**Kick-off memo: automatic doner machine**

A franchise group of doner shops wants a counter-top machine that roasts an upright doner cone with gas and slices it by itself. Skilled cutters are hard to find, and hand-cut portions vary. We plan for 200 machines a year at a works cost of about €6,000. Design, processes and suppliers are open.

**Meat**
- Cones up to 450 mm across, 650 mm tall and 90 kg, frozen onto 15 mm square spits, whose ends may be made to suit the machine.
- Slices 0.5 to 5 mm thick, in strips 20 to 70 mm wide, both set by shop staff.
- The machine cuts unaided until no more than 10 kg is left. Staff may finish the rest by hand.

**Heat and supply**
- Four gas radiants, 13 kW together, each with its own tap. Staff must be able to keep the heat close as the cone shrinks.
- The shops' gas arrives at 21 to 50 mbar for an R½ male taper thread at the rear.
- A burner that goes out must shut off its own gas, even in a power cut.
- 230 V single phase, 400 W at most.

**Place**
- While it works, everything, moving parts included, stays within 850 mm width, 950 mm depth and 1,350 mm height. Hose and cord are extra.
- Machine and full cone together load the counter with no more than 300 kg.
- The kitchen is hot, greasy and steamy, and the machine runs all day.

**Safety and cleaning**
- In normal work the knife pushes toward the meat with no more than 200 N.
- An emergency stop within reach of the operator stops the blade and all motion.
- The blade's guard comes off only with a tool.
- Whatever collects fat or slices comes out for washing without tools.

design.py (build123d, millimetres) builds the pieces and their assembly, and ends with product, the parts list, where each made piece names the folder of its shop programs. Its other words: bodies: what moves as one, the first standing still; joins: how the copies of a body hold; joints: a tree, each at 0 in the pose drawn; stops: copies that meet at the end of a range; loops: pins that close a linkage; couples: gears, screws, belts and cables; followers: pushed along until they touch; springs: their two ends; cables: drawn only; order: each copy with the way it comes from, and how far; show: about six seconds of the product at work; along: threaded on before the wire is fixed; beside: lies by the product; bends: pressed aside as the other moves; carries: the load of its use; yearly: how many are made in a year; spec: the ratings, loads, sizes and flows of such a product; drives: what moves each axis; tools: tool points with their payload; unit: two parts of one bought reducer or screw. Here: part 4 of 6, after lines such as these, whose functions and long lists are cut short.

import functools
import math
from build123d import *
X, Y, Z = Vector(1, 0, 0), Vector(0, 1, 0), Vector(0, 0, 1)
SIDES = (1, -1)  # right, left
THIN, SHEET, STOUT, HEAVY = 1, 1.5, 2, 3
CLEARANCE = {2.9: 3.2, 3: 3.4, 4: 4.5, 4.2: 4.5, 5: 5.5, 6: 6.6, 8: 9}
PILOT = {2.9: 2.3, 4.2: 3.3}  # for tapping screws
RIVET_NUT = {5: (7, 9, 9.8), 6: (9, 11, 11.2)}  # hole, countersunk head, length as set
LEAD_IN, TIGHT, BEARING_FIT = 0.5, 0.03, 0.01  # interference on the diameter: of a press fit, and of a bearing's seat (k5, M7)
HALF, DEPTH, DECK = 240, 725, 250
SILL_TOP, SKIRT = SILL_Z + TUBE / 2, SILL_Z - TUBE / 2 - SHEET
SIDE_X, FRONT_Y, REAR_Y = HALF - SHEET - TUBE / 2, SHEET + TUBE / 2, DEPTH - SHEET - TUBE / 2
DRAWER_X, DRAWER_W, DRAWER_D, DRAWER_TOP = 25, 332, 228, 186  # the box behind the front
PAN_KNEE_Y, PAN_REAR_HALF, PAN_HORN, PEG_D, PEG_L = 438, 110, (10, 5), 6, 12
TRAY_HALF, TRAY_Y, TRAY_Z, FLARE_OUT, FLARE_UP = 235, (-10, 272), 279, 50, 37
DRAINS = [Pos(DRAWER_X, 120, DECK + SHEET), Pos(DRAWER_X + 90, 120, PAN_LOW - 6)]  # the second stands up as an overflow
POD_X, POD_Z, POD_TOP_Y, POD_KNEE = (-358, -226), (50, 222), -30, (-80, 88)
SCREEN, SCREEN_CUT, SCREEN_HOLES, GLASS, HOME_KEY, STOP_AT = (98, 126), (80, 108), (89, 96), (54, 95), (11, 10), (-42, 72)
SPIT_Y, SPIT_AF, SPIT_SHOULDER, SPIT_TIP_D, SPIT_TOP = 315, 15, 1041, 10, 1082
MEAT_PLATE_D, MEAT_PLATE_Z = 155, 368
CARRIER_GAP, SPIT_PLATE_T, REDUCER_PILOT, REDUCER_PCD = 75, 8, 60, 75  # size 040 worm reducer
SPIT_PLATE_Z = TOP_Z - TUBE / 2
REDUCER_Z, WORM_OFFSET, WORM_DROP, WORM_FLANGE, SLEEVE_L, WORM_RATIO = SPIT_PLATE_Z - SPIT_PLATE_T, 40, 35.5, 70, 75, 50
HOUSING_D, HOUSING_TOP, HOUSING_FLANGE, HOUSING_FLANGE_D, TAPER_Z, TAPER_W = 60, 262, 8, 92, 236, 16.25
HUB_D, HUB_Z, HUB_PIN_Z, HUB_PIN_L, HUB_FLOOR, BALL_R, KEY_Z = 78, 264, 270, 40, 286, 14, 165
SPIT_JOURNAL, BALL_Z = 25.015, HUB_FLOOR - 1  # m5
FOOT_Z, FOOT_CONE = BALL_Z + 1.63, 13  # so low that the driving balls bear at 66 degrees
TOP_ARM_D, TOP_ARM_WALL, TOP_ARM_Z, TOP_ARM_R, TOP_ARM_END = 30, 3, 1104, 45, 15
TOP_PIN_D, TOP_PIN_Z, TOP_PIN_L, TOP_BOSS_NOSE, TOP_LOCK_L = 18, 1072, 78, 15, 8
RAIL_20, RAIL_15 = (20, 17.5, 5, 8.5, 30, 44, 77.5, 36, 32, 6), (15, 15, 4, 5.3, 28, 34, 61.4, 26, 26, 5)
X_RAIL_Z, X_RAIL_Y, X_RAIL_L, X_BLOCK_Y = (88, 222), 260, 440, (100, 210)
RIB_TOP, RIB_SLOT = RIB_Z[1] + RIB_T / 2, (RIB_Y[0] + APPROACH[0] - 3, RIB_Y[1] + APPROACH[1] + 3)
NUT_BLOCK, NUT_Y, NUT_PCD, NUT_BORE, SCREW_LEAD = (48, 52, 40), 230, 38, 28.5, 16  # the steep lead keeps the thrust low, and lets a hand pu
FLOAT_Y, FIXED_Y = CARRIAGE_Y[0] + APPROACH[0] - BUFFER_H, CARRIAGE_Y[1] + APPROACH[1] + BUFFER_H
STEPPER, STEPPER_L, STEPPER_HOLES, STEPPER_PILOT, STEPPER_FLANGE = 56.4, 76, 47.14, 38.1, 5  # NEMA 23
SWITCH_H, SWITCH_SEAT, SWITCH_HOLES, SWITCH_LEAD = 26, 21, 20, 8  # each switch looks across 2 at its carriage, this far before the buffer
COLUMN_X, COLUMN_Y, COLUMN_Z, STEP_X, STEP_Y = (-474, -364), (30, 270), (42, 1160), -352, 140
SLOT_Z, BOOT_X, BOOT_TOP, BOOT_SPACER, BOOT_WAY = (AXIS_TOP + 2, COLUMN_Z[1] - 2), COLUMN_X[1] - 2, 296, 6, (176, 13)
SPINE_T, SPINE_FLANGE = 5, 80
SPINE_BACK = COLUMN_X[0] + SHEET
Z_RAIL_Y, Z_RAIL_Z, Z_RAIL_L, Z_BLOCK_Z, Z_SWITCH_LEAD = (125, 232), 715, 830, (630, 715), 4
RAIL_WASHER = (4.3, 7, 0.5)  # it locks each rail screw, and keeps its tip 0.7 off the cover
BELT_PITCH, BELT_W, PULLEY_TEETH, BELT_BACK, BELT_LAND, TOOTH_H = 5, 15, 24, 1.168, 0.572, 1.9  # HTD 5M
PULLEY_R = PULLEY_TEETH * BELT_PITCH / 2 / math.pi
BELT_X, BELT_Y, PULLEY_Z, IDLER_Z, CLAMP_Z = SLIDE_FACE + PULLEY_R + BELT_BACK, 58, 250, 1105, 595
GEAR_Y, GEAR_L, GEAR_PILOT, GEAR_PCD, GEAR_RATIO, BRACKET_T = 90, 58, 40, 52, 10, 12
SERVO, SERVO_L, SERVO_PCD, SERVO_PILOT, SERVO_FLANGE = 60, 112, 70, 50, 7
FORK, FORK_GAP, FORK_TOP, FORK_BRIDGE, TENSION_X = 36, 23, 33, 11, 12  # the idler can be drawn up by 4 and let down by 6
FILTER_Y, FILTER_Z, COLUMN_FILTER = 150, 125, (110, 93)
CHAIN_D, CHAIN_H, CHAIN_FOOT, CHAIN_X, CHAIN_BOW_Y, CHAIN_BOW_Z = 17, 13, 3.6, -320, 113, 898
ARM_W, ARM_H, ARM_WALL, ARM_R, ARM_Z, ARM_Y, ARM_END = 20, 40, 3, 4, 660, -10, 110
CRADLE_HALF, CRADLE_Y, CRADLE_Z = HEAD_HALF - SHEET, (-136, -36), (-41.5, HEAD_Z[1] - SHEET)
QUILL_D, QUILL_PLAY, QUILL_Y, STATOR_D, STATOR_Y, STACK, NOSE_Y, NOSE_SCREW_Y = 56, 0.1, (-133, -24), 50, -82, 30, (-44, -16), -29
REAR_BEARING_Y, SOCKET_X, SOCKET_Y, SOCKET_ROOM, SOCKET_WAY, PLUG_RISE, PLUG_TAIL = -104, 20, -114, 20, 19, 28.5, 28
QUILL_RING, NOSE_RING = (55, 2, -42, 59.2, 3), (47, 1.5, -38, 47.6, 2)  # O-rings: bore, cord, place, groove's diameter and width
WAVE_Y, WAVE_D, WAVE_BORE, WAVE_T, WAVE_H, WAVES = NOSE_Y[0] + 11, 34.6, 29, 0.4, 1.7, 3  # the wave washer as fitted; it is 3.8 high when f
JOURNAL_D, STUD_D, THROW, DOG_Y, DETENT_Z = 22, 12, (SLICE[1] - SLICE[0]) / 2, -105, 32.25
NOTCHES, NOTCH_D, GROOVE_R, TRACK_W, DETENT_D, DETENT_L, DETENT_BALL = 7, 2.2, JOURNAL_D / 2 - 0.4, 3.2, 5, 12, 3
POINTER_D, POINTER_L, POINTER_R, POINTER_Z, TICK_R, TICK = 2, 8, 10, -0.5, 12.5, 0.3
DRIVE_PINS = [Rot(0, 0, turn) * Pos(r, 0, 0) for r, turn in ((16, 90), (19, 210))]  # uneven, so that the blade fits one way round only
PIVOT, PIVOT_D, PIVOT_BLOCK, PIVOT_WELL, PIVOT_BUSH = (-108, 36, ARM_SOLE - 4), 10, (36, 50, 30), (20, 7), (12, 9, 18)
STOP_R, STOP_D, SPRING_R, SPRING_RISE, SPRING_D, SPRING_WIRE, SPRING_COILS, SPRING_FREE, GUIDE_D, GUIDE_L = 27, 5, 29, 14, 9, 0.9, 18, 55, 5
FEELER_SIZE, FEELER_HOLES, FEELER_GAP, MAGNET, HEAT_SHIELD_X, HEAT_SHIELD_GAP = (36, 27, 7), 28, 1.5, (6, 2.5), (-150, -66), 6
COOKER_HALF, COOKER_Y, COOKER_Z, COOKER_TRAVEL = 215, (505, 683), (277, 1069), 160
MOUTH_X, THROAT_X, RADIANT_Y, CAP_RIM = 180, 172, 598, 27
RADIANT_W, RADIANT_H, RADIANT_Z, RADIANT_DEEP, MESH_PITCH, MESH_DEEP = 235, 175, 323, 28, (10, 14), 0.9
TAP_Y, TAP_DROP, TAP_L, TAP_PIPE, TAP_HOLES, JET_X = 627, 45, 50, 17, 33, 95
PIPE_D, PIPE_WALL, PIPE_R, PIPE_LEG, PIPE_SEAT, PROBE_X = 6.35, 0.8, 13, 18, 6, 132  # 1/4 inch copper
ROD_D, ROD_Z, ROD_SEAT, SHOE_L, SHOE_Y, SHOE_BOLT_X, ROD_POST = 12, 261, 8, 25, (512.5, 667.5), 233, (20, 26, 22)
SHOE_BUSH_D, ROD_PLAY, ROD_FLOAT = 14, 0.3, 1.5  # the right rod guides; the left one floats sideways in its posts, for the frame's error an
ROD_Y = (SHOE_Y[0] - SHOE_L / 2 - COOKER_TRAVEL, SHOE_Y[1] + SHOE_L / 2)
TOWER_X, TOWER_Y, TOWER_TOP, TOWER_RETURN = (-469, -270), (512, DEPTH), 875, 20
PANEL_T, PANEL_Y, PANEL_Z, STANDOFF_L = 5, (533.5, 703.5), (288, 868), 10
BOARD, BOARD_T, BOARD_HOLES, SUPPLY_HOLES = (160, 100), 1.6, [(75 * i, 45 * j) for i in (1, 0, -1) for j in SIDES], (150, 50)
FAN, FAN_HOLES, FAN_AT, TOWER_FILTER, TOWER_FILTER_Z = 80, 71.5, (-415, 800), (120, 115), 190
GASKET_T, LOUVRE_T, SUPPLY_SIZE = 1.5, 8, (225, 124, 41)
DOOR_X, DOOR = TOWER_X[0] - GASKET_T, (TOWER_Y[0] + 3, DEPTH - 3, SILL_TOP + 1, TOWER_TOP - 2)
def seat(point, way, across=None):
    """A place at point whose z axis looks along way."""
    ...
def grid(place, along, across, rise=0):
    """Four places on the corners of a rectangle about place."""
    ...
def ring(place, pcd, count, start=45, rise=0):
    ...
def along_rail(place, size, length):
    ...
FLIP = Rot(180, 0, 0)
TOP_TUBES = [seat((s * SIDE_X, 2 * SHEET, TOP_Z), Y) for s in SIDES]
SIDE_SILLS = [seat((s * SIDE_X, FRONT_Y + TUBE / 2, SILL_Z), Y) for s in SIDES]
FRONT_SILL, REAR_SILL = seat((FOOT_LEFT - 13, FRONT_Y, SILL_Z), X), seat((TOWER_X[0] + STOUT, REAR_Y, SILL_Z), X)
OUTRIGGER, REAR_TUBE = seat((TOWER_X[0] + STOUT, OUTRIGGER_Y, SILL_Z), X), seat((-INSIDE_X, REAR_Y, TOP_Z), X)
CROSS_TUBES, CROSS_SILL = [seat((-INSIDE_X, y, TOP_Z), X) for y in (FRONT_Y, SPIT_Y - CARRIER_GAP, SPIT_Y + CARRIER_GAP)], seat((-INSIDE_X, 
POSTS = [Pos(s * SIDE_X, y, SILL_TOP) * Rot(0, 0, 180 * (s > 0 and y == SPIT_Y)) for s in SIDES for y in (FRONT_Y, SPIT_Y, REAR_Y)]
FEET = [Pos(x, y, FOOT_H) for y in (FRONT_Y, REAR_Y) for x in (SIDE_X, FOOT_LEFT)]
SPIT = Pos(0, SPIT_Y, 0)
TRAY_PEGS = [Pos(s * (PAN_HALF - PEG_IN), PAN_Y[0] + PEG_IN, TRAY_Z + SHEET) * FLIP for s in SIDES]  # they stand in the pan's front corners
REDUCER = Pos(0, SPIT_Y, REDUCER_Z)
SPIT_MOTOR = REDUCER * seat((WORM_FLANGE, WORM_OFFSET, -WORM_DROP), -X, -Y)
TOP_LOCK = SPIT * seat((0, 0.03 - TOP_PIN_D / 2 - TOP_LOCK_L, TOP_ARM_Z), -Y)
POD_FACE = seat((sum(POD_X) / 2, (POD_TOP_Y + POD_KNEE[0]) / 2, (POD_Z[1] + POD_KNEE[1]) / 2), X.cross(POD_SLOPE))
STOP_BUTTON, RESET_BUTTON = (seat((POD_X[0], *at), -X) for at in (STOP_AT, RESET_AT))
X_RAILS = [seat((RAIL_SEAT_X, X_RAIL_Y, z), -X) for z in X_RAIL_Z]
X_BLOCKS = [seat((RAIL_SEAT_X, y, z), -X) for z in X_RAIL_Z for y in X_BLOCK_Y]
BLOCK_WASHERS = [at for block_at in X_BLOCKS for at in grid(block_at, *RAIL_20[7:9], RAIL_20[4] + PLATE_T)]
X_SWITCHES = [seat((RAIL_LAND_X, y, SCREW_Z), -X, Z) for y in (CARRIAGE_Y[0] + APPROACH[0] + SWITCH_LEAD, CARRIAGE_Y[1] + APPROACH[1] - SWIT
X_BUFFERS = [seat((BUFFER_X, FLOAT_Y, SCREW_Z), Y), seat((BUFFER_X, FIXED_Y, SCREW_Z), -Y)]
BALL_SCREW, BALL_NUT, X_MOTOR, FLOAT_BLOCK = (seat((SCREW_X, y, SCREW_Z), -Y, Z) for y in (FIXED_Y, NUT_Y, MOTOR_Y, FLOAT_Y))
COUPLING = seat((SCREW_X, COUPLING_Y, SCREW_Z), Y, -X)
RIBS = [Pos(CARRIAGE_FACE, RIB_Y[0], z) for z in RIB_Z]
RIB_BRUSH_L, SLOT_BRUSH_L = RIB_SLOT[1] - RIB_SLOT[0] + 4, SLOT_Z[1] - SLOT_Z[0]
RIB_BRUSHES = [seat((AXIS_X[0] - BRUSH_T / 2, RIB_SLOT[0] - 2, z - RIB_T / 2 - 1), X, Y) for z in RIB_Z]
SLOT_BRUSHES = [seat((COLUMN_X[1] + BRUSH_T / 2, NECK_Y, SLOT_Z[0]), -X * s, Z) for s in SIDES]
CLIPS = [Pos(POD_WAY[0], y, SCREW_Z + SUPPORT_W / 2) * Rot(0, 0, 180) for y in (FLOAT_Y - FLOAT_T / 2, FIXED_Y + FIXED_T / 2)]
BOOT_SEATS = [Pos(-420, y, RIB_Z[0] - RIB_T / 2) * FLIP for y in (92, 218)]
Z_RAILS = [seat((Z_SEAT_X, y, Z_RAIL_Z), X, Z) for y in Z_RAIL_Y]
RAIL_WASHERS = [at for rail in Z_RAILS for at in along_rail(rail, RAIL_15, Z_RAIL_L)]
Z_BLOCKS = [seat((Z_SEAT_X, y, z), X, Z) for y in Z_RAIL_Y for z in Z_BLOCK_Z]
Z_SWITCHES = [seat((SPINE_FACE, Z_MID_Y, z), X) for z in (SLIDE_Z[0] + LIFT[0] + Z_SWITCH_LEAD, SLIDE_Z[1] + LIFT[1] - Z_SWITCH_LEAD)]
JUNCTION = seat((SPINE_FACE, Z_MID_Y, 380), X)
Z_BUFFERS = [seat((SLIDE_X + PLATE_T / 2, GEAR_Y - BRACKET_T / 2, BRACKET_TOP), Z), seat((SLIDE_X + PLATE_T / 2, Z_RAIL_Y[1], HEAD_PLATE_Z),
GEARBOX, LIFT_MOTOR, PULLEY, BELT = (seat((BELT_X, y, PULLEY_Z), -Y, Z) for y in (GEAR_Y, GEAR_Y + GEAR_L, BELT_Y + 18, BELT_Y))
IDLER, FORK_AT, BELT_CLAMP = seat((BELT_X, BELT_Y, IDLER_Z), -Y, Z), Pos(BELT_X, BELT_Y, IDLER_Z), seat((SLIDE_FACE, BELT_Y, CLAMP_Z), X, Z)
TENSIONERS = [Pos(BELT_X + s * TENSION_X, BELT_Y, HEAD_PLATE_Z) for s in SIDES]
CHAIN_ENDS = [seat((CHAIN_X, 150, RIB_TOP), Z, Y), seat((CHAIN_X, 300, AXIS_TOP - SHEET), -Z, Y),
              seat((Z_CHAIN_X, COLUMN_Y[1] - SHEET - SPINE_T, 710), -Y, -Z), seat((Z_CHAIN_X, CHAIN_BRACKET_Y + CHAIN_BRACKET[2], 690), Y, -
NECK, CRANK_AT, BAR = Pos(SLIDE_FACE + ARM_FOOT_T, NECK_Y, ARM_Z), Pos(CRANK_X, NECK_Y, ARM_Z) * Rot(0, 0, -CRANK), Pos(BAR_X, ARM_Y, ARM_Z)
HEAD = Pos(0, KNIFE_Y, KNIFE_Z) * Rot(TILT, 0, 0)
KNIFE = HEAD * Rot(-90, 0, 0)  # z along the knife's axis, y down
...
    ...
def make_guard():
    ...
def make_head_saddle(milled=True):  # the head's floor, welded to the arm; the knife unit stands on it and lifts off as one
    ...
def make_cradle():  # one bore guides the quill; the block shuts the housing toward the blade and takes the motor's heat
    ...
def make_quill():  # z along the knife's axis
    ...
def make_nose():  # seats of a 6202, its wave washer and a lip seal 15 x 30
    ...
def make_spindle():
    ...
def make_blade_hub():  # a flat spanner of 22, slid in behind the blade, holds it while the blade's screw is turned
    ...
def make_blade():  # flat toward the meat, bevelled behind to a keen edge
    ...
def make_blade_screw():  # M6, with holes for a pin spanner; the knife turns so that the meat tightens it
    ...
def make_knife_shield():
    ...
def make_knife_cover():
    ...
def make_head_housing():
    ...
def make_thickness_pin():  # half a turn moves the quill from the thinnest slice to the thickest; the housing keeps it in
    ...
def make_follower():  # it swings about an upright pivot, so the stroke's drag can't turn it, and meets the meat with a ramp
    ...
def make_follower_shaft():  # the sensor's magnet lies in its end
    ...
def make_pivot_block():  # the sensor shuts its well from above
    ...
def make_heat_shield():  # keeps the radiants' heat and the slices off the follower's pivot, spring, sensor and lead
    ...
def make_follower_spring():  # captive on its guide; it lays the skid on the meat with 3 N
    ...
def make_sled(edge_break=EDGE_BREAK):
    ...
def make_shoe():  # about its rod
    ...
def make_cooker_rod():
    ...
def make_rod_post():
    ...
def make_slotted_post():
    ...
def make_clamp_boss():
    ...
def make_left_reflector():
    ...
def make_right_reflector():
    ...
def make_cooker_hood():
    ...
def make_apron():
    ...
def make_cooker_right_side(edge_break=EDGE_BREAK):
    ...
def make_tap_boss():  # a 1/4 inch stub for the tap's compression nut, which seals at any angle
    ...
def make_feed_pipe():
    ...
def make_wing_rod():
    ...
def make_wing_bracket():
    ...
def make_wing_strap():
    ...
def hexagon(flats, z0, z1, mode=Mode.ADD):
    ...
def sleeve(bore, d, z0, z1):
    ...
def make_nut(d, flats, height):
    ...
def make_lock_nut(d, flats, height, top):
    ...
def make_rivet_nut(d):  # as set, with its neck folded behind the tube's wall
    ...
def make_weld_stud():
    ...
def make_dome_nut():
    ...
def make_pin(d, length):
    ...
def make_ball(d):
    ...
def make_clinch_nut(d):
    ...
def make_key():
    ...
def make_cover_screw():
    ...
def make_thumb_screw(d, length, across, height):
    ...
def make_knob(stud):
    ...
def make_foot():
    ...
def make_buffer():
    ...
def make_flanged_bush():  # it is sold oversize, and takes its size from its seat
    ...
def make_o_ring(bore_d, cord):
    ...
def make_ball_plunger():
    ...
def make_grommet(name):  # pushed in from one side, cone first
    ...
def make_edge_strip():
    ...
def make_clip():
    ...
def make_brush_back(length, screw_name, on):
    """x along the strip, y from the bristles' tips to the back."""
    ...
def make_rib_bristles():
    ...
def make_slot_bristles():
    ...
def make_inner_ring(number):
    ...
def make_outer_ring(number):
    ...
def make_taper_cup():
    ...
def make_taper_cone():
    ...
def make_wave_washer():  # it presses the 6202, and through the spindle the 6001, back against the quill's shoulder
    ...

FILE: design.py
def make_lip_seal(shaft, outside):
    r, rim = shaft / 2, outside / 2
    with BuildPart() as seal:
        turned([(r + 1.5, 0), (rim, 0), (rim, 7), (rim - 2, 7), (rim - 2, 2), (r + 2.2, 2), (r + 2.2, 6.6), (r + 1.5, 6.6), (r, 5)])
    return seal.part


def rail_section(size, play=0):
    half, top, waist = size[0] / 2 + play, size[1] + play, size[0] * 0.37 + play
    side = [(half, 0), (half, 0.25 * top), (waist, 0.4 * top), (waist, 0.6 * top), (half, 0.75 * top), (half, top)]
    return side + [(-y, z) for y, z in side[::-1]]


def make_rail(size, length):
    places = along_rail(Location(), size, length)
    with BuildPart() as rail:
        prism(rail_section(size), Plane.YZ, -length / 2, length / 2)
        holes(places, size[2] + 0.5, size[1])
        holes([at * Pos(0, 0, size[3]) for at in places], 2 * size[2] - 0.5, size[3])
    return rail.part


def make_rail_block(size):
    height, half, length, steel = size[4], size[5] / 2, size[6], 0.65 * size[6]
    with BuildPart() as carriage:
        block(-length / 2, length / 2, 0.5 - half, half - 0.5, 4.6, height - 0.5)
        block(-steel / 2, steel / 2, -half, half, 4.6, height)
        prism(rail_section(size, 0.05), Plane.YZ, -length / 2, length / 2, CUT)
        holes(grid(Location(), *size[7:9], height), size[2], size[9])
    return carriage.part


SCREW_L = FIXED_Y - FLOAT_Y


def make_ball_screw():
    end = SCREW_L + 8
    with BuildPart() as shaft:
        turned([(0, -51), (5, -51), (5, -36), (6, -36), (6, 0), (8, 0), (8, SCREW_L), (5, SCREW_L), (5, end), (4.8, end), (4.8, end + 1.1), (5, end + 1.1), (5, end + 3), (0, end + 3)])
        block(-5, 5, 4.5, 5, -51, -39, CUT)
    return shaft.part


def make_ball_nut():
    with BuildPart() as nut:
        turned([(8.05, -10), (24, -10), (24, 0), (14, 0), (14, 40), (8.05, 40)])
        block(-24, 24, -20, 20, -10, 40, Mode.INTERSECT)
        holes(ring(Location(), NUT_PCD, 4) + ring(Location(), NUT_PCD, 2, 0), 5.5, 10)
    return nut.part


def make_screw_lock_nut():
    with BuildPart() as nut:
        block(-9.5, 9.5, -9.5, 9.5, -30, -22)
        barrel(16, -22, -16)
        barrel(12, -30, -16, mode=CUT)
    return nut.part


def make_circlip():
    with BuildPart() as clip:
        turned(rectangle(4.8, 6.6, 0, 1))
        block(-0.6, 0.6, 0, 7, 0, 1, CUT)
    return clip.part


def make_coupling():
    with BuildPart() as coupling:
        turned([(5, 0), (12.5, 0), (12.5, 11), (11.5, 11), (11.5, 19), (12.5, 19), (12.5, 30), (4, 30), (4, 13), (5, 13)])
        holes([seat((12.5, 0, z), X) for z in (6, 24)], 4, 12.5)
    return coupling.part


def motor_case(side, length, flange_t, places, pilot, shaft):
    """A square case below z = 0, with its corners cut back for the screw heads."""
    prism(rectangle(-side / 2, side / 2, -side / 2, side / 2, 4), Plane.XY, -length, 0)
    holes([at * Pos(0, 0, -flange_t) for at in places], 13, length)
    holes(places, 5.2, flange_t)
    barrel(pilot[0], 0, pilot[1])
    holes([Pos(0, 0, pilot[1])], shaft + 0.1, 30)


def make_stepper():
    with BuildPart() as case:
        motor_case(STEPPER, STEPPER_L, STEPPER_FLANGE, grid(Location(), STEPPER_HOLES, STEPPER_HOLES), (STEPPER_PILOT, 1.6), 8)
        block(-8, 8, -8, 8, -STEPPER_L - 8, -STEPPER_L)  # socket
    return case.part


def make_encoder_stepper():  # 56 long, and 20 more for the encoder
    with BuildPart() as case:
        add(make_stepper())
        block(12, 22, -5, 5, -STEPPER_L - 8, -STEPPER_L)  # the encoder's socket
    return case.part


def make_stepper_shaft():
    with BuildPart() as shaft:
        barrel(8, -28, 21)
        block(-4, 4, 3.5, 4, 6, 21, CUT)
    return shaft.part


def make_servo():
    with BuildPart() as case:
        motor_case(SERVO, SERVO_L, SERVO_FLANGE, ring(Location(), SERVO_PCD, 4), (SERVO_PILOT, 3), 14)
        block(-20, 8, -SERVO / 2 - 10, -SERVO / 2, -86, -56)  # sockets for power, brake and encoder
    return case.part


def make_servo_shaft():
    with BuildPart() as shaft:
        barrel(14, -26, 30)
    return shaft.part


def make_gearbox():
    with BuildPart() as case:
        barrel(SERVO, -GEAR_L, 0)
        prism(rectangle(-SERVO / 2, SERVO / 2, -SERVO / 2, SERVO / 2, 4), Plane.XY, -GEAR_L, 18 - GEAR_L)
        barrel(GEAR_PILOT, 0, 3)
        barrel(17.1, -20, 3, mode=CUT)
        barrel(30.1, -GEAR_L, -10, mode=CUT)
        barrel(SERVO_PILOT, -GEAR_L, 3.5 - GEAR_L, mode=CUT)
        holes(ring(Location(), GEAR_PCD, 4), 5, 10)
        holes([at * FLIP for at in ring(Location(), SERVO_PCD, 4, rise=-GEAR_L)], 5, 11)
    return case.part


def make_gearbox_output():
    with BuildPart() as output:
        turned([(0, -20), (15, -20), (15, -10.05), (8.5, -10.05), (8.5, 14), (7, 14), (7, 40), (0, 40)])
        block(-2.5, 2.5, 4, 9, 16, 38)  # key
    return output.part


def make_gearbox_sun():
    with BuildPart() as sun:
        turned([(0, -20.5), (0, 31 - GEAR_L), (7, 31 - GEAR_L), (7, 6 - GEAR_L), (15, 6 - GEAR_L), (15, -24), (5, -24), (5, -20.5)])
    return sun.part


def belt_tooth(place, along, inward, land):
    """The corners of one tooth, whose root lies land inward of place."""
    return [place + along * u + inward * (land + depth) for u, depth in ((-1.7, 0), (-0.9, TOOTH_H), (0.9, TOOTH_H), (1.7, 0))]


def toothed_wheel(middle):
    tip, half = PULLEY_R - BELT_LAND, BELT_W / 2 + 1
    turned([(0, middle - half - 1.2), (21, middle - half - 1.2), (21, middle - half), (tip, middle - half), (tip, middle + half), (21, middle + half), (21, middle + half + 1.2), (0, middle + half + 1.2)])
    groove = outline([(tip + 1, -2.1), (tip + 1, 2.1), (tip - TOOTH_H - 0.2, 1.05), (tip - TOOTH_H - 0.2, -1.05)], Plane.XY.offset(middle - half))
    extrude([Rot(0, 0, (k + 0.5) * 360 / PULLEY_TEETH) * groove for k in range(PULLEY_TEETH)], 2 * half, dir=Z, mode=CUT)


def make_pulley():
    with BuildPart() as pulley:
        toothed_wheel(18)
        barrel(27, 0, 9)
        barrel(14, 0, 28, mode=CUT)
        block(-2.5, 2.5, 0, 9.3, 0, 28, CUT)
        holes([seat((0, -13.5, 4), -Y)], 5, 10)
    return pulley.part


def make_idler():
    with BuildPart() as wheel:
        toothed_wheel(0)
        barrel(22.1, -8, 8, mode=CUT)
        barrel(12.1, -10, 10, mode=CUT)
    return wheel.part


def make_idler_sleeve():
    with BuildPart() as inner:
        turned([(4, -FORK_GAP / 2), (6, -FORK_GAP / 2), (6, -7.95), (11, -7.95), (11, 7.95), (6, 7.95), (6, FORK_GAP / 2), (4, FORK_GAP / 2)])
    return inner.part

def make_belt():
    span, inside = IDLER_Z - PULLEY_Z, []
    for s, start in ((1, Vector()), (-1, X * span)):
        for k in range(span // BELT_PITCH):
            inside += belt_tooth(start + X * (s * (k + 0.5) * BELT_PITCH) + Y * (s * PULLEY_R), X * s, Y * -s, BELT_LAND)
        for k in range(PULLEY_TEETH // 2):
            out = (Y * s).rotate(Axis.Z, -(k + 0.5) * 360 / PULLEY_TEETH)
            inside += belt_tooth(start + X * (s * span) + out * PULLEY_R, out.cross(Z), -out, BELT_LAND)
    with BuildPart() as belt:
        with BuildSketch(), Locations((span / 2, 0)):
            SlotCenterToCenter(span, 2 * (PULLEY_R + BELT_BACK))
        extrude(amount=BELT_W / 2, both=True)
        prism([(p.X, p.Y) for p in inside], Plane.XY, -BELT_W / 2, BELT_W / 2, CUT)
    return belt.part


def make_belt_clamp():
    land = BELT_BACK + BELT_LAND
    teeth = [(p.X, p.Y) for k in range(-4, 4) for p in belt_tooth(X * ((k + 0.5) * BELT_PITCH), X, Y, land)]
    with BuildPart() as clamp:
        block(-20, 20, -19, 19, 0, 8)
        prism([(-20, 0), (-20, land), *teeth, (20, land), (20, 0)], Plane.XZ, -BELT_W / 2 - 0.5, BELT_W / 2 + 0.5, CUT)
        clearance_for("Belt clamp screw", on=BELT_CLAMP)
    return clamp.part


WORM_AXIS = seat((0, WORM_OFFSET, -WORM_DROP), X)


def make_reducer():
    with BuildPart() as case:
        prism(rectangle(-50, 50, -50, 71.5, 12), Plane.XY, -2 * WORM_DROP, 0)
        barrel(REDUCER_PILOT, 0, 2.5)
        barrel(44, 50, WORM_FLANGE, WORM_AXIS)
        prism(rectangle(-STEPPER / 2, STEPPER / 2, -STEPPER / 2, STEPPER / 2, 4), Plane(WORM_AXIS), WORM_FLANGE - 8, WORM_FLANGE)
        barrel(30.1, -SLEEVE_L, 2.5, mode=CUT)
        barrel(59, -WORM_DROP - 10.05, 10.05 - WORM_DROP, mode=CUT)
        barrel(20.1, -35.05, WORM_FLANGE, WORM_AXIS, CUT)
        barrel(23, -18, 18, WORM_AXIS, CUT)
        barrel(STEPPER_PILOT, WORM_FLANGE - 2, WORM_FLANGE, WORM_AXIS, CUT)
        holes(ring(Location(), REDUCER_PCD, 4), 6, 12)
        holes(grid(WORM_AXIS, STEPPER_HOLES, STEPPER_HOLES, WORM_FLANGE), 5, 8)
    return case.part


def make_worm():
    with BuildPart() as worm:
        barrel(20, -35, WORM_FLANGE - 3, WORM_AXIS)
        for k in range(-4, 4):
            barrel(21.6, 4 * k, 4 * k + 1.5, WORM_AXIS)  # its thread
        barrel(8, WORM_FLANGE - 22, WORM_FLANGE, WORM_AXIS, CUT)
    return worm.part


def make_worm_wheel():
    with BuildPart() as wheel:
        turned([(9, -SLEEVE_L), (15, -SLEEVE_L), (15, -WORM_DROP - 10), (29, -WORM_DROP - 10), (29, 10 - WORM_DROP), (15, 10 - WORM_DROP), (15, 2.5), (9, 2.5)])
        block(0, 11.8, -3, 3, -SLEEVE_L, 2.5, CUT)
    return wheel.part


def make_stator():
    with BuildPart() as stator:
        turned([(18.8, -6.5), (22.5, -6.5), (23.4, -3), (23.4, 0), (25, 0), (25, STACK), (23.4, STACK), (23.4, STACK + 3), (22.4, STACK + 4), (18.8, STACK + 4), (18.8, STACK), (17.5, STACK), (17.5, 0), (18.8, 0)])
    return stator.part


def make_switch():
    with BuildPart() as switch:
        prism(rectangle(-20, 20, -6, 6, 1), Plane.XY, 0, SWITCH_H)
        for d, depth in ((CLEARANCE[3], SWITCH_H), (6, SWITCH_H - SWITCH_SEAT)):
            holes([Pos(s * SWITCH_HOLES / 2, 0, SWITCH_H) for s in SIDES], d, depth)
    return switch.part


def make_feeler():
    w, length, h = FEELER_SIZE
    with BuildPart() as sensor:
        prism(rectangle(-w / 2, w / 2, -length / 2, length / 2, 6), Plane.XY, 0, h)
        for d, depth in ((CLEARANCE[3], h), (6.2, 2)):
            holes([Pos(s * FEELER_HOLES / 2, 0, h) for s in SIDES], d, depth)
    return sensor.part


def make_knife_socket():
    with BuildPart() as socket:
        turned([(0, -6), (5, -6), (5, 0), (6, 0), (6, 13), (0, 13)])
        hexagon(14, 0, 3)
    return socket.part


def make_knife_plug():
    with BuildPart() as plug:
        turned([(0, 13), (6, 13), (6, 5), (7.5, 5), (7.5, 17), (6, 17), (6, PLUG_RISE + 5.5, 2), (0, PLUG_RISE + 5.5)])
        barrel(9, 0, PLUG_TAIL, seat((0, 0, PLUG_RISE), X))
    return plug.part


def make_chain_end():
    half = CHAIN_D / 2 + 0.5
    with BuildPart() as end:
        block(-6, 24, -half - 2, half + 2, 0, CHAIN_FOOT)
        block(-6, 8, -half - 2, half + 2, CHAIN_FOOT, CHAIN_H + half + 2)
        block(-6, 8, -half, half, CHAIN_FOOT, CHAIN_H + half, CUT)
        holes([Pos(17, 0, CHAIN_FOOT)], CLEARANCE[4], CHAIN_FOOT)
    return end.part


# ---- Bought gas parts
JET_Z = RADIANT_Y - TAP_Y - TAP_L / 2


def make_radiant():
    w, h = RADIANT_W / 2, RADIANT_H / 2
    with BuildPart() as radiant:
        block(-w, w, -h, h, -RADIANT_DEEP, 0)
        prism(rectangle(15 - w, JET_X - 15, 15 - h, h - 15, 12), Plane.XY, -70, -RADIANT_DEEP)
        block(8 - w, w - 8, 8 - h, h - 8, -12, 0, CUT)
        prism(rectangle(16 - w, JET_X - 16, 16 - h, h - 16, 11), Plane.XY, -69, -12, CUT)
        barrel(14, JET_Z + 9, -RADIANT_DEEP, Pos(JET_X, 0, 0))
        barrel(10, JET_Z, JET_Z + 9, Pos(JET_X, 0, 0))
        barrel(4.5, JET_Z, -18, Pos(JET_X, 0, 0), CUT)
        barrel(PIPE_D + 0.05, JET_Z, JET_Z + PIPE_SEAT, Pos(JET_X, 0, 0), CUT)
        barrel(8, -4, 20, seat((JET_X, 0, -20), -X), CUT)  # venturi
        holes(RADIANT_HOLES, 5, 8)
    return radiant.part


def make_radiant_face():  # the ceramic plaque and the expanded mesh before it; the mesh's eyes are drawn as hollows
    w, h, (px, py) = RADIANT_W / 2 - 8, RADIANT_H / 2 - 8, MESH_PITCH
    columns, rows = int(2 * w // px), int(2 * h // py)
    centres = [((i + off - columns / 2) * px, (j + off - rows / 2) * py, 3) for off, more in ((0, 1), (0.5, 0)) for i in range(columns + more) for j in range(rows + more)]
    with BuildPart() as eye:
        loft([outline([(0.45 * px, 0), (0, 0.45 * py), (-0.45 * px, 0), (0, -0.45 * py)]), Vertex(0, 0, -MESH_DEEP)])
    with BuildPart() as face:
        block(-w, w, -h, h, -12, 0)
        block(-w - 6, w + 6, -h - 4, h + 4, 0, 3)
        with Locations(*centres):
            add(eye.part, mode=CUT)
    return face.part


def make_tap():
    way = seat((0, 0, -TAP_PIPE), X)
    with BuildPart() as tap:
        prism(rectangle(-TAP_HOLES / 2 - 5, TAP_HOLES / 2 + 5, -5, 5, 4), Plane.XY, -6, 0)
        turned([(0, 0), (12, 0), (12, -32, 2), (9, -32), (9, -55), (6.5, -55), (6.5, -62), (0, -62)])  # ends in the flame failure device
        barrel(13, 9 - TAP_L / 2, TAP_L / 2 - 9, way)
        barrel(10, -TAP_L / 2, TAP_L / 2, way)
        barrel(4.5, -TAP_L / 2, TAP_L / 2, way, CUT)
        holes([seat((s * TAP_L / 2, 0, -TAP_PIPE), X * s) for s in SIDES], PIPE_D + 0.05, PIPE_SEAT)
        barrel(12.1, -22, -4, mode=CUT)
        barrel(8.1, -4, 0, mode=CUT)
        holes([Pos(s * TAP_HOLES / 2, 0, 0) for s in SIDES], 4, 6)
    return tap.part


def make_tap_plug():
    with BuildPart() as plug:
        turned([(0, -22), (6, -22), (6, -4), (4, -4), (4, 22), (0, 22)])
        barrel(4, -6, 6, seat((0, 0, -TAP_PIPE), Y), CUT)
        block(-4, 4, 2.5, 4, 10, 22, CUT)
    return plug.part


def make_bezel():
    with BuildPart() as bezel:
        turned([(6, 0), (33, 0), (33, 4), (30, 12), (29, 12), (29, 1), (6, 1)])
        holes([Pos(s * TAP_HOLES / 2, 0, 1) for s in SIDES], CLEARANCE[4], 1)
    return bezel.part


def make_gas_knob():
    with BuildPart() as knob:
        turned([(0, 9), (28, 9), (28, 16), (22, 52, 4), (0, 54)])
        for s in SIDES:
            prism([(s * 30, 20), (s * 9, 24, 8), (s * 6, 56), (s * 30, 56)], Plane.XZ, -30, 30, CUT)  # finger hollows
        barrel(8, 9, 22, mode=CUT)
        block(-4, 4, 2.5, 4, 11, 22)
    return knob.part


def make_pipe_nut():
    with BuildPart() as nut:
        hexagon(13, -8, 6)
        barrel(10, -8, 0, mode=CUT)
        barrel(PIPE_D, 0, 6, mode=CUT)
    return nut.part


def make_test_nipple():
    with BuildPart() as nipple:
        turned([(0, -5), (5, -5), (5, 0), (4, 0), (4, 14), (4.5, 14), (4, 20), (0, 20)])
        hexagon(13, 0, 5)
    return nipple.part


def make_thermocouple():
    with BuildPart() as probe:
        turned([(0, -10), (3, -10), (3, 0), (5, 0), (5, 2), (2.5, 2), (2.5, 14), (0, 14)])
        barrel(3, 0, 30, seat((0, 0, 12), -X))
    return probe.part


# ---- Bought electrics
def make_screen():
    (w, h), (cut_w, cut_h) = SCREEN, SCREEN_CUT
    with BuildPart() as screen:
        prism(rectangle(-w / 2, w / 2, -h / 2, h / 2, 8), Plane.XY, 0, 5)
        block(-cut_w / 2, cut_w / 2, -cut_h / 2, cut_h / 2, -24, 0)
        block(-GLASS[0] / 2, GLASS[0] / 2, -GLASS[1] / 2, GLASS[1] / 2, 3.5, 5, CUT)
        with BuildSketch(Plane(origin=(0, -(h + GLASS[1]) / 4, 5))):  # the gap round the home key
            RectangleRounded(*HOME_KEY, 2.5)
            RectangleRounded(*[side - 1.6 for side in HOME_KEY], 1.7, mode=CUT)
        extrude(amount=-1, mode=CUT)
        holes(heads("Screen screw", POD_FACE), 3, SHEET + 4.5)
    return screen.part


def make_screen_glass():
    with BuildPart() as glass:
        block(-GLASS[0] / 2, GLASS[0] / 2, -GLASS[1] / 2, GLASS[1] / 2, 3.5, 4.5)
    return glass.part


def panel_device(collar, deep):
    turned([(0, -deep), (10, -deep), (10, -14), (11, -14), (11, 0), (14.75, 0), (14.75, collar, 1), (0, collar)])


def make_stop_button():
    with BuildPart() as body:
        panel_device(11, 47)
    return body.part


def make_stop_head():
    with BuildPart() as head:
        turned([(0, 11), (10, 11), (10, 16), (20, 18, 1), (20, 31, 6), (0, 34)])
    return head.part


def make_reset_button():
    with BuildPart() as button:
        panel_device(2.5, 30)
        barrel(20, 2.5, 3.5)
    return button.part


def make_lamp():
    with BuildPart() as lamp:
        panel_device(12, 22)
    return lamp.part


def make_lamp_lens():
    with BuildPart() as lens:
        turned([(0, 12), (13, 12), (13, 30, 10), (0, 30)])
    return lens.part


def make_main_switch():
    with BuildPart() as switch:
        panel_device(2.5, 30)
        prism([(-7, 2), (7, 2), (7, 6), (0, 3.5), (-7, 3)], Plane.YZ, -6, 6)  # rocker
    return switch.part


def make_gland(d, length, flats, cable_d):
    r = cable_d / 2 + 0.1
    with BuildPart() as gland:
        turned([(r, -length), (d / 2, -length), (d / 2, 6), (flats / 2, 6), (flats / 2, 23, 4), (r, 23)])
        hexagon(flats, 0, 4)
        barrel(2 * r, 0, 4, mode=CUT)
    return gland.part


def make_fan():
    with BuildPart() as fan:
        prism(rectangle(-FAN / 2, FAN / 2, -FAN / 2, FAN / 2, 4), Plane.XY, 0, 25)
        barrel(FAN - 3, 0, 25, mode=CUT)
        barrel(32, 0, 23)
        block(-FAN / 2, FAN / 2, -2, 2, 0, 2)
        with Locations(*[at * Rot(35, 0, 0) for at in ring(Location(), 50, 7, rise=13)]):
            Box(22, 20, 1)
        holes(grid(Location(), FAN_HOLES, FAN_HOLES, 25), PILOT[4.2], 25)
    return fan.part


def make_fan_louvre():  # z into the tower, y up; its slats fall outward
    half = FAN / 2 + 2
    with BuildPart() as louvre:
        prism(rectangle(-half, half, -half, half, 4), Plane.XY, -LOUVRE_T, 0)
        for rise in range(-20, 31, 10):
            prism([(rise - 4, 0), (rise + 4, 0), (rise + 4 - LOUVRE_T, -LOUVRE_T), (rise - 4 - LOUVRE_T, -LOUVRE_T)], Plane.YZ, -31, 31, CUT)
        holes(grid(Location(), FAN_HOLES, FAN_HOLES), CLEARANCE[4.2], LOUVRE_T)
    return louvre.part


def make_door_gasket():  # as squeezed
    y0, y1, z0, z1 = DOOR
    with BuildPart() as gasket:
        prism(rectangle(y0, y1, z0, TOWER_TOP - SHEET), Plane.YZ, DOOR_X, TOWER_X[0])
        prism(rectangle(y0 + 15, y1 - 15, z0 + 15, z1 - 15), Plane.YZ, DOOR_X, TOWER_X[0], CUT)
        clearance_for("Tower door screw")
    return gasket.part


def make_tower_filter():
    w, h = (side / 2 + 10 for side in TOWER_FILTER)
    with BuildPart() as frame:
        prism(rectangle(-w, w, -h, h, 4), Plane.XY, 0, 12)
        block(10 - w, w - 10, 10 - h, h - 10, 9, 12, CUT)
        threads_for("Filter screw", on=FILTER_PLACE)
    return frame.part


def make_column_filter():
    w, h = (side / 2 for side in COLUMN_FILTER)
    with BuildPart() as mat:
        prism(rectangle(-w, w, -h, h, 6), Plane.XY, 0, SPINE_T)
    return mat.part


def make_supply():
    length, _, height = SUPPLY_SIZE
    with BuildPart() as supply:
        Box(*SUPPLY_SIZE, align=LOW)
        block(length / 2 - 12.5, length / 2, -44, 44, 14, height, CUT)  # the terminals stand on this step
        holes([at * FLIP for at in grid(Location(), *SUPPLY_HOLES)], 4, 4)
    return supply.part


def make_drive():
    with BuildPart() as drive:
        block(-59, 59, -17, 17, 0, 3)
        block(-49, 49, -17, 17, 3, 66)
        block(-44, 44, -5, 5, 66, 76)  # plugs
        holes([Pos(s * 55, 0, 3) for s in SIDES], CLEARANCE[4], 3)
    return drive.part


def make_din_rail():  # IEC 60715, 35 x 7.5
    side = [(13.5, 0), (13.5, 6.5), (17.5, 6.5), (17.5, 7.5), (12.5, 7.5), (12.5, 1)]
    with BuildPart() as rail:
        prism(side + [(-y, z) for y, z in side[::-1]], Plane.YZ, -84, 84)
        clearance_for("DIN rail screw", on=DIN_RAIL)
    return rail.part


def make_din_device(name):
    half = DIN_WIDTHS[name] / 2
    side = [(17.5, 7.5), (17.5, 6.5), (15, 6.5), (15, 4), (42, 4), (42, 48), (22.5, 48), (22.5, 70)]
    with BuildPart() as device:
        prism(side + [(-y, z) for y, z in side[::-1]], Plane.YZ, -half, half)
        holes([Pos(i * half / 2, j * 34, 48) for i in SIDES for j in SIDES], 6, 5)  # terminal screws
    return device.part


def make_mains_plug():  # CEE 7/7
    with BuildPart() as plug:
        turned([(0, 0), (6, 0), (8, 16), (18, 30, 3), (18, 50), (0, 50)])
        for s in SIDES:
            barrel(4.8, 50, 69, Pos(s * 9.5, 0, 0))
    return plug.part


def screws(name):
    return SCREWS[name][3]


if __name__ == "__main__":
    top_tube, side_sill, cross_tube, frame_post, foot_bush, foot = make_top_tube(), make_side_sill(), make_cross_tube(), make_frame_post(), make_foot_bush(), make_foot()
    stepper_shaft, buffer, switch, chain_end = make_stepper_shaft(), make_buffer(), make_switch(), make_chain_end()
    x_rail, x_block, z_rail, z_block = make_rail(RAIL_20, X_RAIL_L), make_rail_block(RAIL_20), make_rail(RAIL_15, Z_RAIL_L), make_rail_block(RAIL_15)
    inner_6001, outer_6001, rib, circlip, pivot_bush = make_inner_ring(6001), make_outer_ring(6001), make_column_rib(), make_circlip(), make_flanged_bush()
    side_ball, clinch_nut, cover_screw, short_pin, dowel = make_ball(8), make_clinch_nut(5), make_cover_screw(), make_pin(4, 6), make_pin(5, 12)
    shoe, cooker_rod, rod_post, washer, dome_nut = make_shoe(), make_cooker_rod(), make_rod_post(), sleeve(6.4, 12, 0, 1.6), make_dome_nut()
    slotted_post, shoe_bush, drain_spout, tray_peg = make_slotted_post(), sleeve(ROD_D + 0.08, SHOE_BUSH_D + TIGHT, -10, 10), make_drain_spout(), make_pin(PEG_D, PEG_L)
    rail_washer = sleeve(*RAIL_WASHER[:2], 0, RAIL_WASHER[2])
    radiant, radiant_face, thermocouple, thin_nut = make_radiant(), make_radiant_face(), make_thermocouple(), make_nut(6, 10, 3)
    tap, tap_plug, bezel, gas_knob, feed_pipe, pipe_nut = make_tap(), make_tap_plug(), make_bezel(), make_gas_knob(), make_feed_pipe(), make_pipe_nut()
    wing_rod, wing_bracket, wing_strap, wing_knob = make_wing_rod(), make_wing_bracket(), make_wing_strap(), make_knob(8)
    panel_post, board_post, drive, ring_nut = sleeve(4, 7.1, 0, STANDOFF_L), sleeve(3, 4.2, 0, STANDOFF_L), make_drive(), sleeve(22, 29, -SHEET - 6, -SHEET)
    tube_cap, rivet_nut, small_clinch_nut, clip, block_washer = make_tube_cap(), {d: make_rivet_nut(d) for d in RIVET_NUT}, make_clinch_nut(4), make_clip(), sleeve(5.3, 10, 0, 1)
    rib_brush, slot_brush = make_brush_back(RIB_BRUSH_L, "Rib brush screw", RIB_BRUSHES[1]), make_brush_back(SLOT_BRUSH_L, "Slot brush screw", SLOT_BRUSHES[0])
    rib_bristles, slot_bristles = make_rib_bristles(), make_slot_bristles()
    grommet, spacer, tap_boss = {name: make_grommet(name) for name in GROMMETS}, sleeve(5.3, 10, 0, BOOT_SPACER), make_tap_boss()
    weld_stud, tag, toothed_washer, earth_nut = make_weld_stud(), sleeve(5.3, 10, 0, 1), sleeve(5.3, 10, 1, 1.6), make_nut(5, 8, 4.7)
    assembly = Compound(children=[
        *[at * top_tube for at in TOP_TUBES],  # Top tube
        *[at * side_sill for at in SIDE_SILLS],  # Side sill
        FRONT_SILL * make_front_sill(),  # Front sill-1
        REAR_SILL * make_rear_sill(),  # Rear sill-1
        REAR_TUBE * make_rear_tube(),  # Rear tube-1
        OUTRIGGER * make_outrigger(),  # Outrigger-1
        *[at * cross_tube for at in CROSS_TUBES],  # Cross tube
        CROSS_SILL * make_cross_sill(),  # Cross sill-1
        *[at * frame_post for at in POSTS],  # Frame post
        *[at * tube_cap for at in (FRONT_SILL, REAR_SILL, OUTRIGGER)],  # Tube cap
        *[at * rivet_nut[5] for at in RIVET_NUTS[5]],  # Rivet nut M5
        *[at * rivet_nut[6] for at in RIVET_NUTS[6]],  # Rivet nut M6
        *[at * foot_bush for at in FEET],  # Foot bush
        *[at * foot for at in FEET],  # Foot
        REDUCER * make_spit_plate(),  # Spit plate-1
        Location() * make_base_skin(),  # Base skin-1
        POD_NUT * clinch_nut,  # Clinch nut-1
        GROMMETS["Pod grommet"][3][0] * grommet["Pod grommet"],  # Pod grommet-1
        Location() * make_base_back(),  # Base back-1
        Location() * make_base_floor(),  # Base floor-1
        Location() * make_deck(),  # Deck-1
        Pos(DRAWER_X, SHEET, SILL_TOP) * make_drawer_guide(),  # Drawer guide-1
        Pos(DRAWER_X, 0, SILL_TOP + SHEET) * make_drawer_box(),  # Drawer box-1
        Pos(DRAWER_X, 0, SILL_TOP + SHEET) * make_drawer_back(),  # Drawer back-1
        Location() * make_drawer_front(),  # Drawer front-1
        Pos(0, 0, DECK) * make_drip_pan(),  # Drip pan-1
        Pos(0, SPIT_Y, DECK + SHEET) * make_pan_collar(),  # Pan collar-1
        *[at * FLIP * drain_spout for at in DRAINS],  # Drain spout
        Pos(0, 0, TRAY_Z) * make_tray(),  # Tray-1
        *[at * tray_peg for at in TRAY_PEGS],  # Tray peg
        Location() * make_pod_plate(),  # Pod plate-1
        Location() * make_pod_shell(),  # Pod shell-1
        Pos(POD_X[1] - SHEET, 0, 0) * make_pod_side(),  # Pod side-1
        Pos(POD_X[0], 0, 0) * make_pod_button_side(),  # Pod button side-1
        POD_FACE * make_screen(),  # Touchscreen-1
        POD_FACE * make_screen_glass(),  # Touchscreen glass-1
        STOP_BUTTON * make_stop_button(),  # Stop button-1
        STOP_BUTTON * make_stop_head(),  # Stop button head-1
        RESET_BUTTON * make_reset_button(),  # Reset button-1
        *[at * ring_nut for at in (STOP_BUTTON, LAMP_AT, MAIN_SWITCH, RESET_BUTTON)],  # Ring nut

        REDUCER * make_reducer(),  # Worm reducer-1
        REDUCER * make_worm(),  # Worm-1
        REDUCER * make_worm_wheel(),  # Worm wheel-1
        SPIT_MOTOR * make_stepper(),  # Stepper-1
        X_MOTOR * make_encoder_stepper(),  # Approach stepper-1
        SPIT_MOTOR * stepper_shaft,  # Stepper shaft-1
        X_MOTOR * stepper_shaft,  # Approach stepper shaft-1
        SPIT * Pos(0, 0, SPIT_PLATE_Z) * make_bearing_housing(),  # Bearing housing-1
        SPIT * Pos(0, 0, SPIT_PLATE_Z - 4) * make_inner_ring(6005),  # 6005 inner ring-1
        SPIT * Pos(0, 0, SPIT_PLATE_Z - 4) * make_outer_ring(6005),  # 6005 outer ring-1
        SPIT * Pos(0, 0, TAPER_Z) * make_taper_cup(),  # Taper cup-1
        SPIT * Pos(0, 0, TAPER_Z) * make_taper_cone(),  # Taper cone-1
        SPIT * Pos(0, 0, HOUSING_TOP) * FLIP * make_lip_seal(35, 52),  # Spit seal-1
        REDUCER * make_spit_shaft(),  # Spit shaft-1
        SPIT * seat((5.5, 0, KEY_Z), X, Z) * make_key(),  # Key-1
        SPIT * Pos(0, 0, HUB_Z) * make_spit_hub(),  # Spit hub-1
        SPIT * seat((0, -HUB_PIN_L / 2, HUB_PIN_Z), Y) * make_pin(6, HUB_PIN_L),  # Hub pin-1
        *[SPIT * Pos(s * BALL_R, 0, BALL_Z) * side_ball for s in SIDES],  # Driving ball
        SPIT * Pos(0, 0, BALL_Z - 1) * make_ball(10),  # Centre ball-1
        SPIT * Pos(0, 0, FOOT_Z) * make_spit_foot(),  # Spit foot-1
        SPIT * Pos(0, 0, FOOT_Z + FOOT_CONE) * make_spit(),  # Spit-1
        SPIT * Pos(0, 0, MEAT_PLATE_Z) * make_meat_plate(),  # Meat plate-1
        Pos(0, REAR_Y, TOP_ARM_FOOT) * make_top_arm(),  # Top arm-1
        Pos(0, REAR_Y, DECK) * make_top_flange(),  # Top flange-1
        SPIT * seat((0, 0, TOP_ARM_Z), Y) * make_top_boss(),  # Top boss-1
        SPIT * Pos(0, 0, TOP_PIN_Z) * make_top_pin(),  # Top pin-1
        SPIT * Pos(0, 0, TOP_PIN_Z) * sleeve(10, 14, 0, 10),  # Top bush-1
        TOP_LOCK * make_thumb_screw(6, TOP_LOCK_L, 20, 4.5),  # Top lock screw-1

        Location() * make_rail_plate(),  # Rail plate-1
        MOTOR_GLAND * make_gland(12, 8, 15, 6),  # Motor gland-1
        *[at * x_rail for at in X_RAILS],  # Approach rail
        *[at * x_block for at in X_BLOCKS],  # Approach block
        Location() * make_approach_carriage(),  # Approach carriage-1
        *[at * block_washer for at in BLOCK_WASHERS],  # Block washer
        *[at * rail_washer for at in RAIL_WASHERS],  # Rail washer
        *[at * rib for at in RIBS],  # Column rib
        BALL_SCREW * make_ball_screw(),  # Ball screw-1
        BALL_NUT * make_ball_nut(),  # Ball nut-1
        BALL_NUT * make_nut_block(),  # Nut block-1
        BALL_SCREW * make_fixed_block(),  # Fixed block-1
        BALL_SCREW * make_bearing_cap(),  # Bearing cap-1
        *[at * inner_6001 for at in BEARINGS_6001],  # 6001 inner ring
        *[at * outer_6001 for at in BEARINGS_6001],  # 6001 outer ring
        BALL_SCREW * make_screw_lock_nut(),  # Screw lock nut-1
        FLOAT_BLOCK * make_floating_block(),  # Floating block-1
        FLOAT_BLOCK * make_inner_ring(6000),  # 6000 inner ring-1
        FLOAT_BLOCK * make_outer_ring(6000),  # 6000 outer ring-1
        FLOAT_BLOCK * Pos(0, 0, 8) * circlip,  # Circlip-1
        COUPLING * make_coupling(),  # Coupling-1
        X_MOTOR * make_motor_plate(),  # Motor plate-1
        X_MOTOR * make_coupling_guard(),  # Coupling guard-1
        *[at * buffer for at in X_BUFFERS + Z_BUFFERS],  # Buffer
        *[at * switch for at in X_SWITCHES + Z_SWITCHES],  # Limit switch
        Location() * make_cable_comb(),  # Cable comb-1
        *[at * clip for at in CLIPS],  # Cable clip
        JUNCTION * make_switch(),  # Junction block-1
        *[at * chain_end for at in CHAIN_ENDS],  # Chain end
        CHAIN_ENDS[1] * Pos(17, 0, CHAIN_FOOT) * make_nut(4, 7, 3.2),  # Chain hanger nut-1
        Location() * make_axis_cover(),  # Axis cover-1
        GROMMETS["Tower grommet"][3][0] * grommet["Tower grommet"],  # Tower grommet-1
        *[at * rib_brush for at in RIB_BRUSHES],  # Rib brush
        *[at * rib_bristles for at in RIB_BRUSHES],  # Rib bristles
        Location() * make_axis_lid(),  # Axis lid-1

        *[at * small_clinch_nut for at in LID_NUTS],  # Lid nut
        Location() * make_axis_hatch(),  # Axis hatch-1
        *[at * small_clinch_nut for at in HATCH_NUTS],  # Hatch nut

        Location() * make_spine(),  # Spine-1
        Location() * make_spine_brace(),  # Spine brace-1
        Location() * make_head_plate(),  # Head plate-1
        seat((SPINE_BACK, FILTER_Y, FILTER_Z), X) * make_column_filter(),  # Column filter-1
        *[at * z_rail for at in Z_RAILS],  # Lift rail
        *[at * z_block for at in Z_BLOCKS],  # Lift block
        GEARBOX * make_gear_bracket(),  # Gear bracket-1
        GEARBOX * make_gearbox(),  # Gearbox-1
        GEARBOX * make_gearbox_output(),  # Gearbox output-1
        GEARBOX * make_gearbox_sun(),  # Gearbox sun-1
        LIFT_MOTOR * make_servo(),  # Servo-1
        LIFT_MOTOR * make_servo_shaft(),  # Servo shaft-1
        PULLEY * make_pulley(),  # Pulley-1
        FORK_AT * make_idler_fork(),  # Idler fork-1
        *[at * FLIP * thin_nut for at in TENSIONERS],  # Tension nut
        IDLER * make_idler(),  # Idler-1
        IDLER * make_idler_sleeve(),  # Idler sleeve-1
        FORK_AT * seat((0, FORK / 2, 0), Y) * make_lock_nut(8, 13, 6.8, 9.2),  # Axle nut-1
        BELT * make_belt(),  # Belt-1
        BELT_CLAMP * make_belt_clamp(),  # Belt clamp-1
        Location() * make_lift_carriage(),  # Lift carriage-1
        Location() * make_chain_bracket(),  # Chain bracket-1
        Location() * make_column_boot(),  # Column boot-1
        *[at * spacer for at in BOOT_SEATS],  # Boot spacer
        Pos(BOOT_X, BOOT_WAY[0], RIB_TOP + BOOT_WAY[1]) * make_edge_strip(),  # Edge strip-1
        Location() * make_column_cover(),  # Column cover-1
        Location() * make_column_inner_cover(),  # Column inner cover-1
        Pos(0, 0, COLUMN_Z[1] - SHEET) * make_column_cap(),  # Column cap-1
        *[at * slot_brush for at in SLOT_BRUSHES],  # Slot brush
        *[at * slot_bristles for at in SLOT_BRUSHES],  # Slot bristles

        NECK * make_arm_foot(),  # Arm foot-1
        NECK * make_arm_neck(),  # Arm neck-1
        CRANK_AT * make_arm_crank(),  # Arm crank-1
        BAR * make_arm_bar(),  # Arm bar-1
        GROMMETS["Neck grommet"][3][0] * grommet["Neck grommet"],  # Neck grommet-1
        *[at * grommet["Lead grommet"] for at in GROMMETS["Lead grommet"][3]],  # Lead grommet
        Location() * make_arm_end(),  # Arm end-1
        Location() * make_guard(),  # Guard-1
        HEAD * make_head_saddle(),  # Head saddle-1
        HEAD * make_cradle(),  # Cradle-1
        *[at * dowel for at in DOWELS],  # Cradle dowel
        KNIFE * Pos(0, 0, QUILL_RING[2]) * make_o_ring(*QUILL_RING[:2]),  # Quill ring-1
        HEAD * Pos(0, DOG_Y, CRADLE_Z[1]) * FLIP * make_pin(4, 12),  # Quill dog-1
        THICKNESS_PIN * make_thickness_pin(),  # Thickness pin-1
        THICKNESS_PIN * seat((POINTER_R, 0, POINTER_Z), -X) * make_pin(POINTER_D, POINTER_L),  # Pointer-1
        DETENT * make_ball_plunger(),  # Detent-1
        DETENT * Pos(0, 0, JOURNAL_D / 2 + 0.03 - NOTCH_SEAT) * make_ball(DETENT_BALL),  # Detent ball-1
        HEAD * make_head_housing(),  # Head housing-1
        KNIFE * make_quill(),  # Quill-1
        KNIFE * Pos(0, 0, STATOR_Y) * make_stator(),  # Knife stator-1
        KNIFE * Pos(0, 0, STATOR_Y) * sleeve(26, 33.8, -2, STACK + 2),  # Knife rotor-1
        KNIFE * make_spindle(),  # Spindle-1
        KNIFE * make_nose(),  # Nose-1
        KNIFE * Pos(0, 0, NOSE_RING[2]) * make_o_ring(*NOSE_RING[:2]),  # Nose ring-1
        SOCKET * make_knife_socket(),  # Knife socket-1
        SOCKET * make_knife_plug(),  # Knife plug-1
        KNIFE * Pos(0, 0, NOSE_Y[0]) * make_inner_ring(6202),  # 6202 inner ring-1
        KNIFE * Pos(0, 0, NOSE_Y[0]) * make_outer_ring(6202),  # 6202 outer ring-1
        KNIFE * Pos(0, 0, WAVE_Y) * make_wave_washer(),  # Wave washer-1
        KNIFE * Pos(0, 0, NOSE_Y[1]) * FLIP * make_lip_seal(15, 30),  # Knife seal-1
        KNIFE * make_blade_hub(),  # Blade hub-1
        *[KNIFE * at * Pos(0, 0, -6) * short_pin for at in DRIVE_PINS],  # Blade pin
        KNIFE * make_blade(),  # Blade-1
        KNIFE * make_blade_screw(),  # Blade screw-1
        HEAD * make_knife_shield(),  # Knife shield-1
        HEAD * make_knife_cover(),  # Knife cover-1
        *[HEAD * at * Pos(0, 0, -SHEET - STOUT) * FLIP * clinch_nut for at in COVER_SEATS],  # Cover nut
        *[HEAD * at * cover_screw for at in COVER_SEATS],  # Cover screw
        *[HEAD * at * short_pin for at in COVER_PINS],  # Cover pin
        FOLLOWER * make_follower(),  # Follower-1
        FOLLOWER * make_follower_shaft(),  # Follower shaft-1
        FOLLOWER * Pos(0, 0, PIVOT_CLIP_Z) * circlip,  # Circlip-2
        FOLLOWER * Pos(0, 0, PIVOT_L - MAGNET[1]) * make_pin(*MAGNET),  # Follower magnet-1
        PIVOT_AT * make_pivot_block(),  # Pivot block-1
        *[at * pivot_bush for at in PIVOT_BUSHES],  # Pivot bush
        Pos(PIVOT[0], PIVOT[1] - STOP_R, PIVOT[2] - 0.5) * dowel,  # Follower stop-1
        SPRING_SEAT * Pos(0, 0, -ARM_WALL) * make_pin(GUIDE_D, GUIDE_L),  # Spring guide-1
        SPRING_SEAT * make_follower_spring(),  # Follower spring-1
        FEELER * make_feeler(),  # Follower sensor-1
        *[at * spacer for at in HEAT_SHIELD_SEATS],  # Heat shield spacer
        Location() * make_heat_shield(),  # Heat shield-1

        *[seat((s * SIDE_X, ROD_Y[0] - ROD_SEAT + ROD_PLAY, ROD_Z), Y) * cooker_rod for s in SIDES],  # Cooker rod
        *[at * rod_post for at in ROD_POSTS[:2]],  # Rod post
        *[at * slotted_post for at in ROD_POSTS[2:]],  # Slotted post
        *[at * shoe for at in SHOES],  # Shoe
        *[at * seat((0, 0, 0), Y) * shoe_bush for at in SHOES],  # Shoe bush
        Location() * make_sled(),  # Sled-1
        CLAMP * Pos(0, 0, -HEAVY) * make_clamp_boss(),  # Clamp boss-1
        *[at * washer for at in (CLAMP, *SHOE_NUTS)],  # Washer
        CLAMP * Pos(0, 0, 1.6) * make_knob(14),  # Clamp knob-1
        *[at * dome_nut for at in (*[nut * Pos(0, 0, 1.6) for nut in SHOE_NUTS], *[knob * FLIP for knob in WING_KNOBS])],  # Dome nut
        Location() * make_right_reflector(),  # Right reflector-1
        Location() * make_left_reflector(),  # Left reflector-1
        Location() * make_cooker_hood(),  # Cooker hood-1
        Pos(0, RADIANT_Y + 2 * SHEET, COOKER_Z[0]) * make_apron(),  # Apron-1
        Location() * make_cooker_right_side(),  # Cooker right side-1
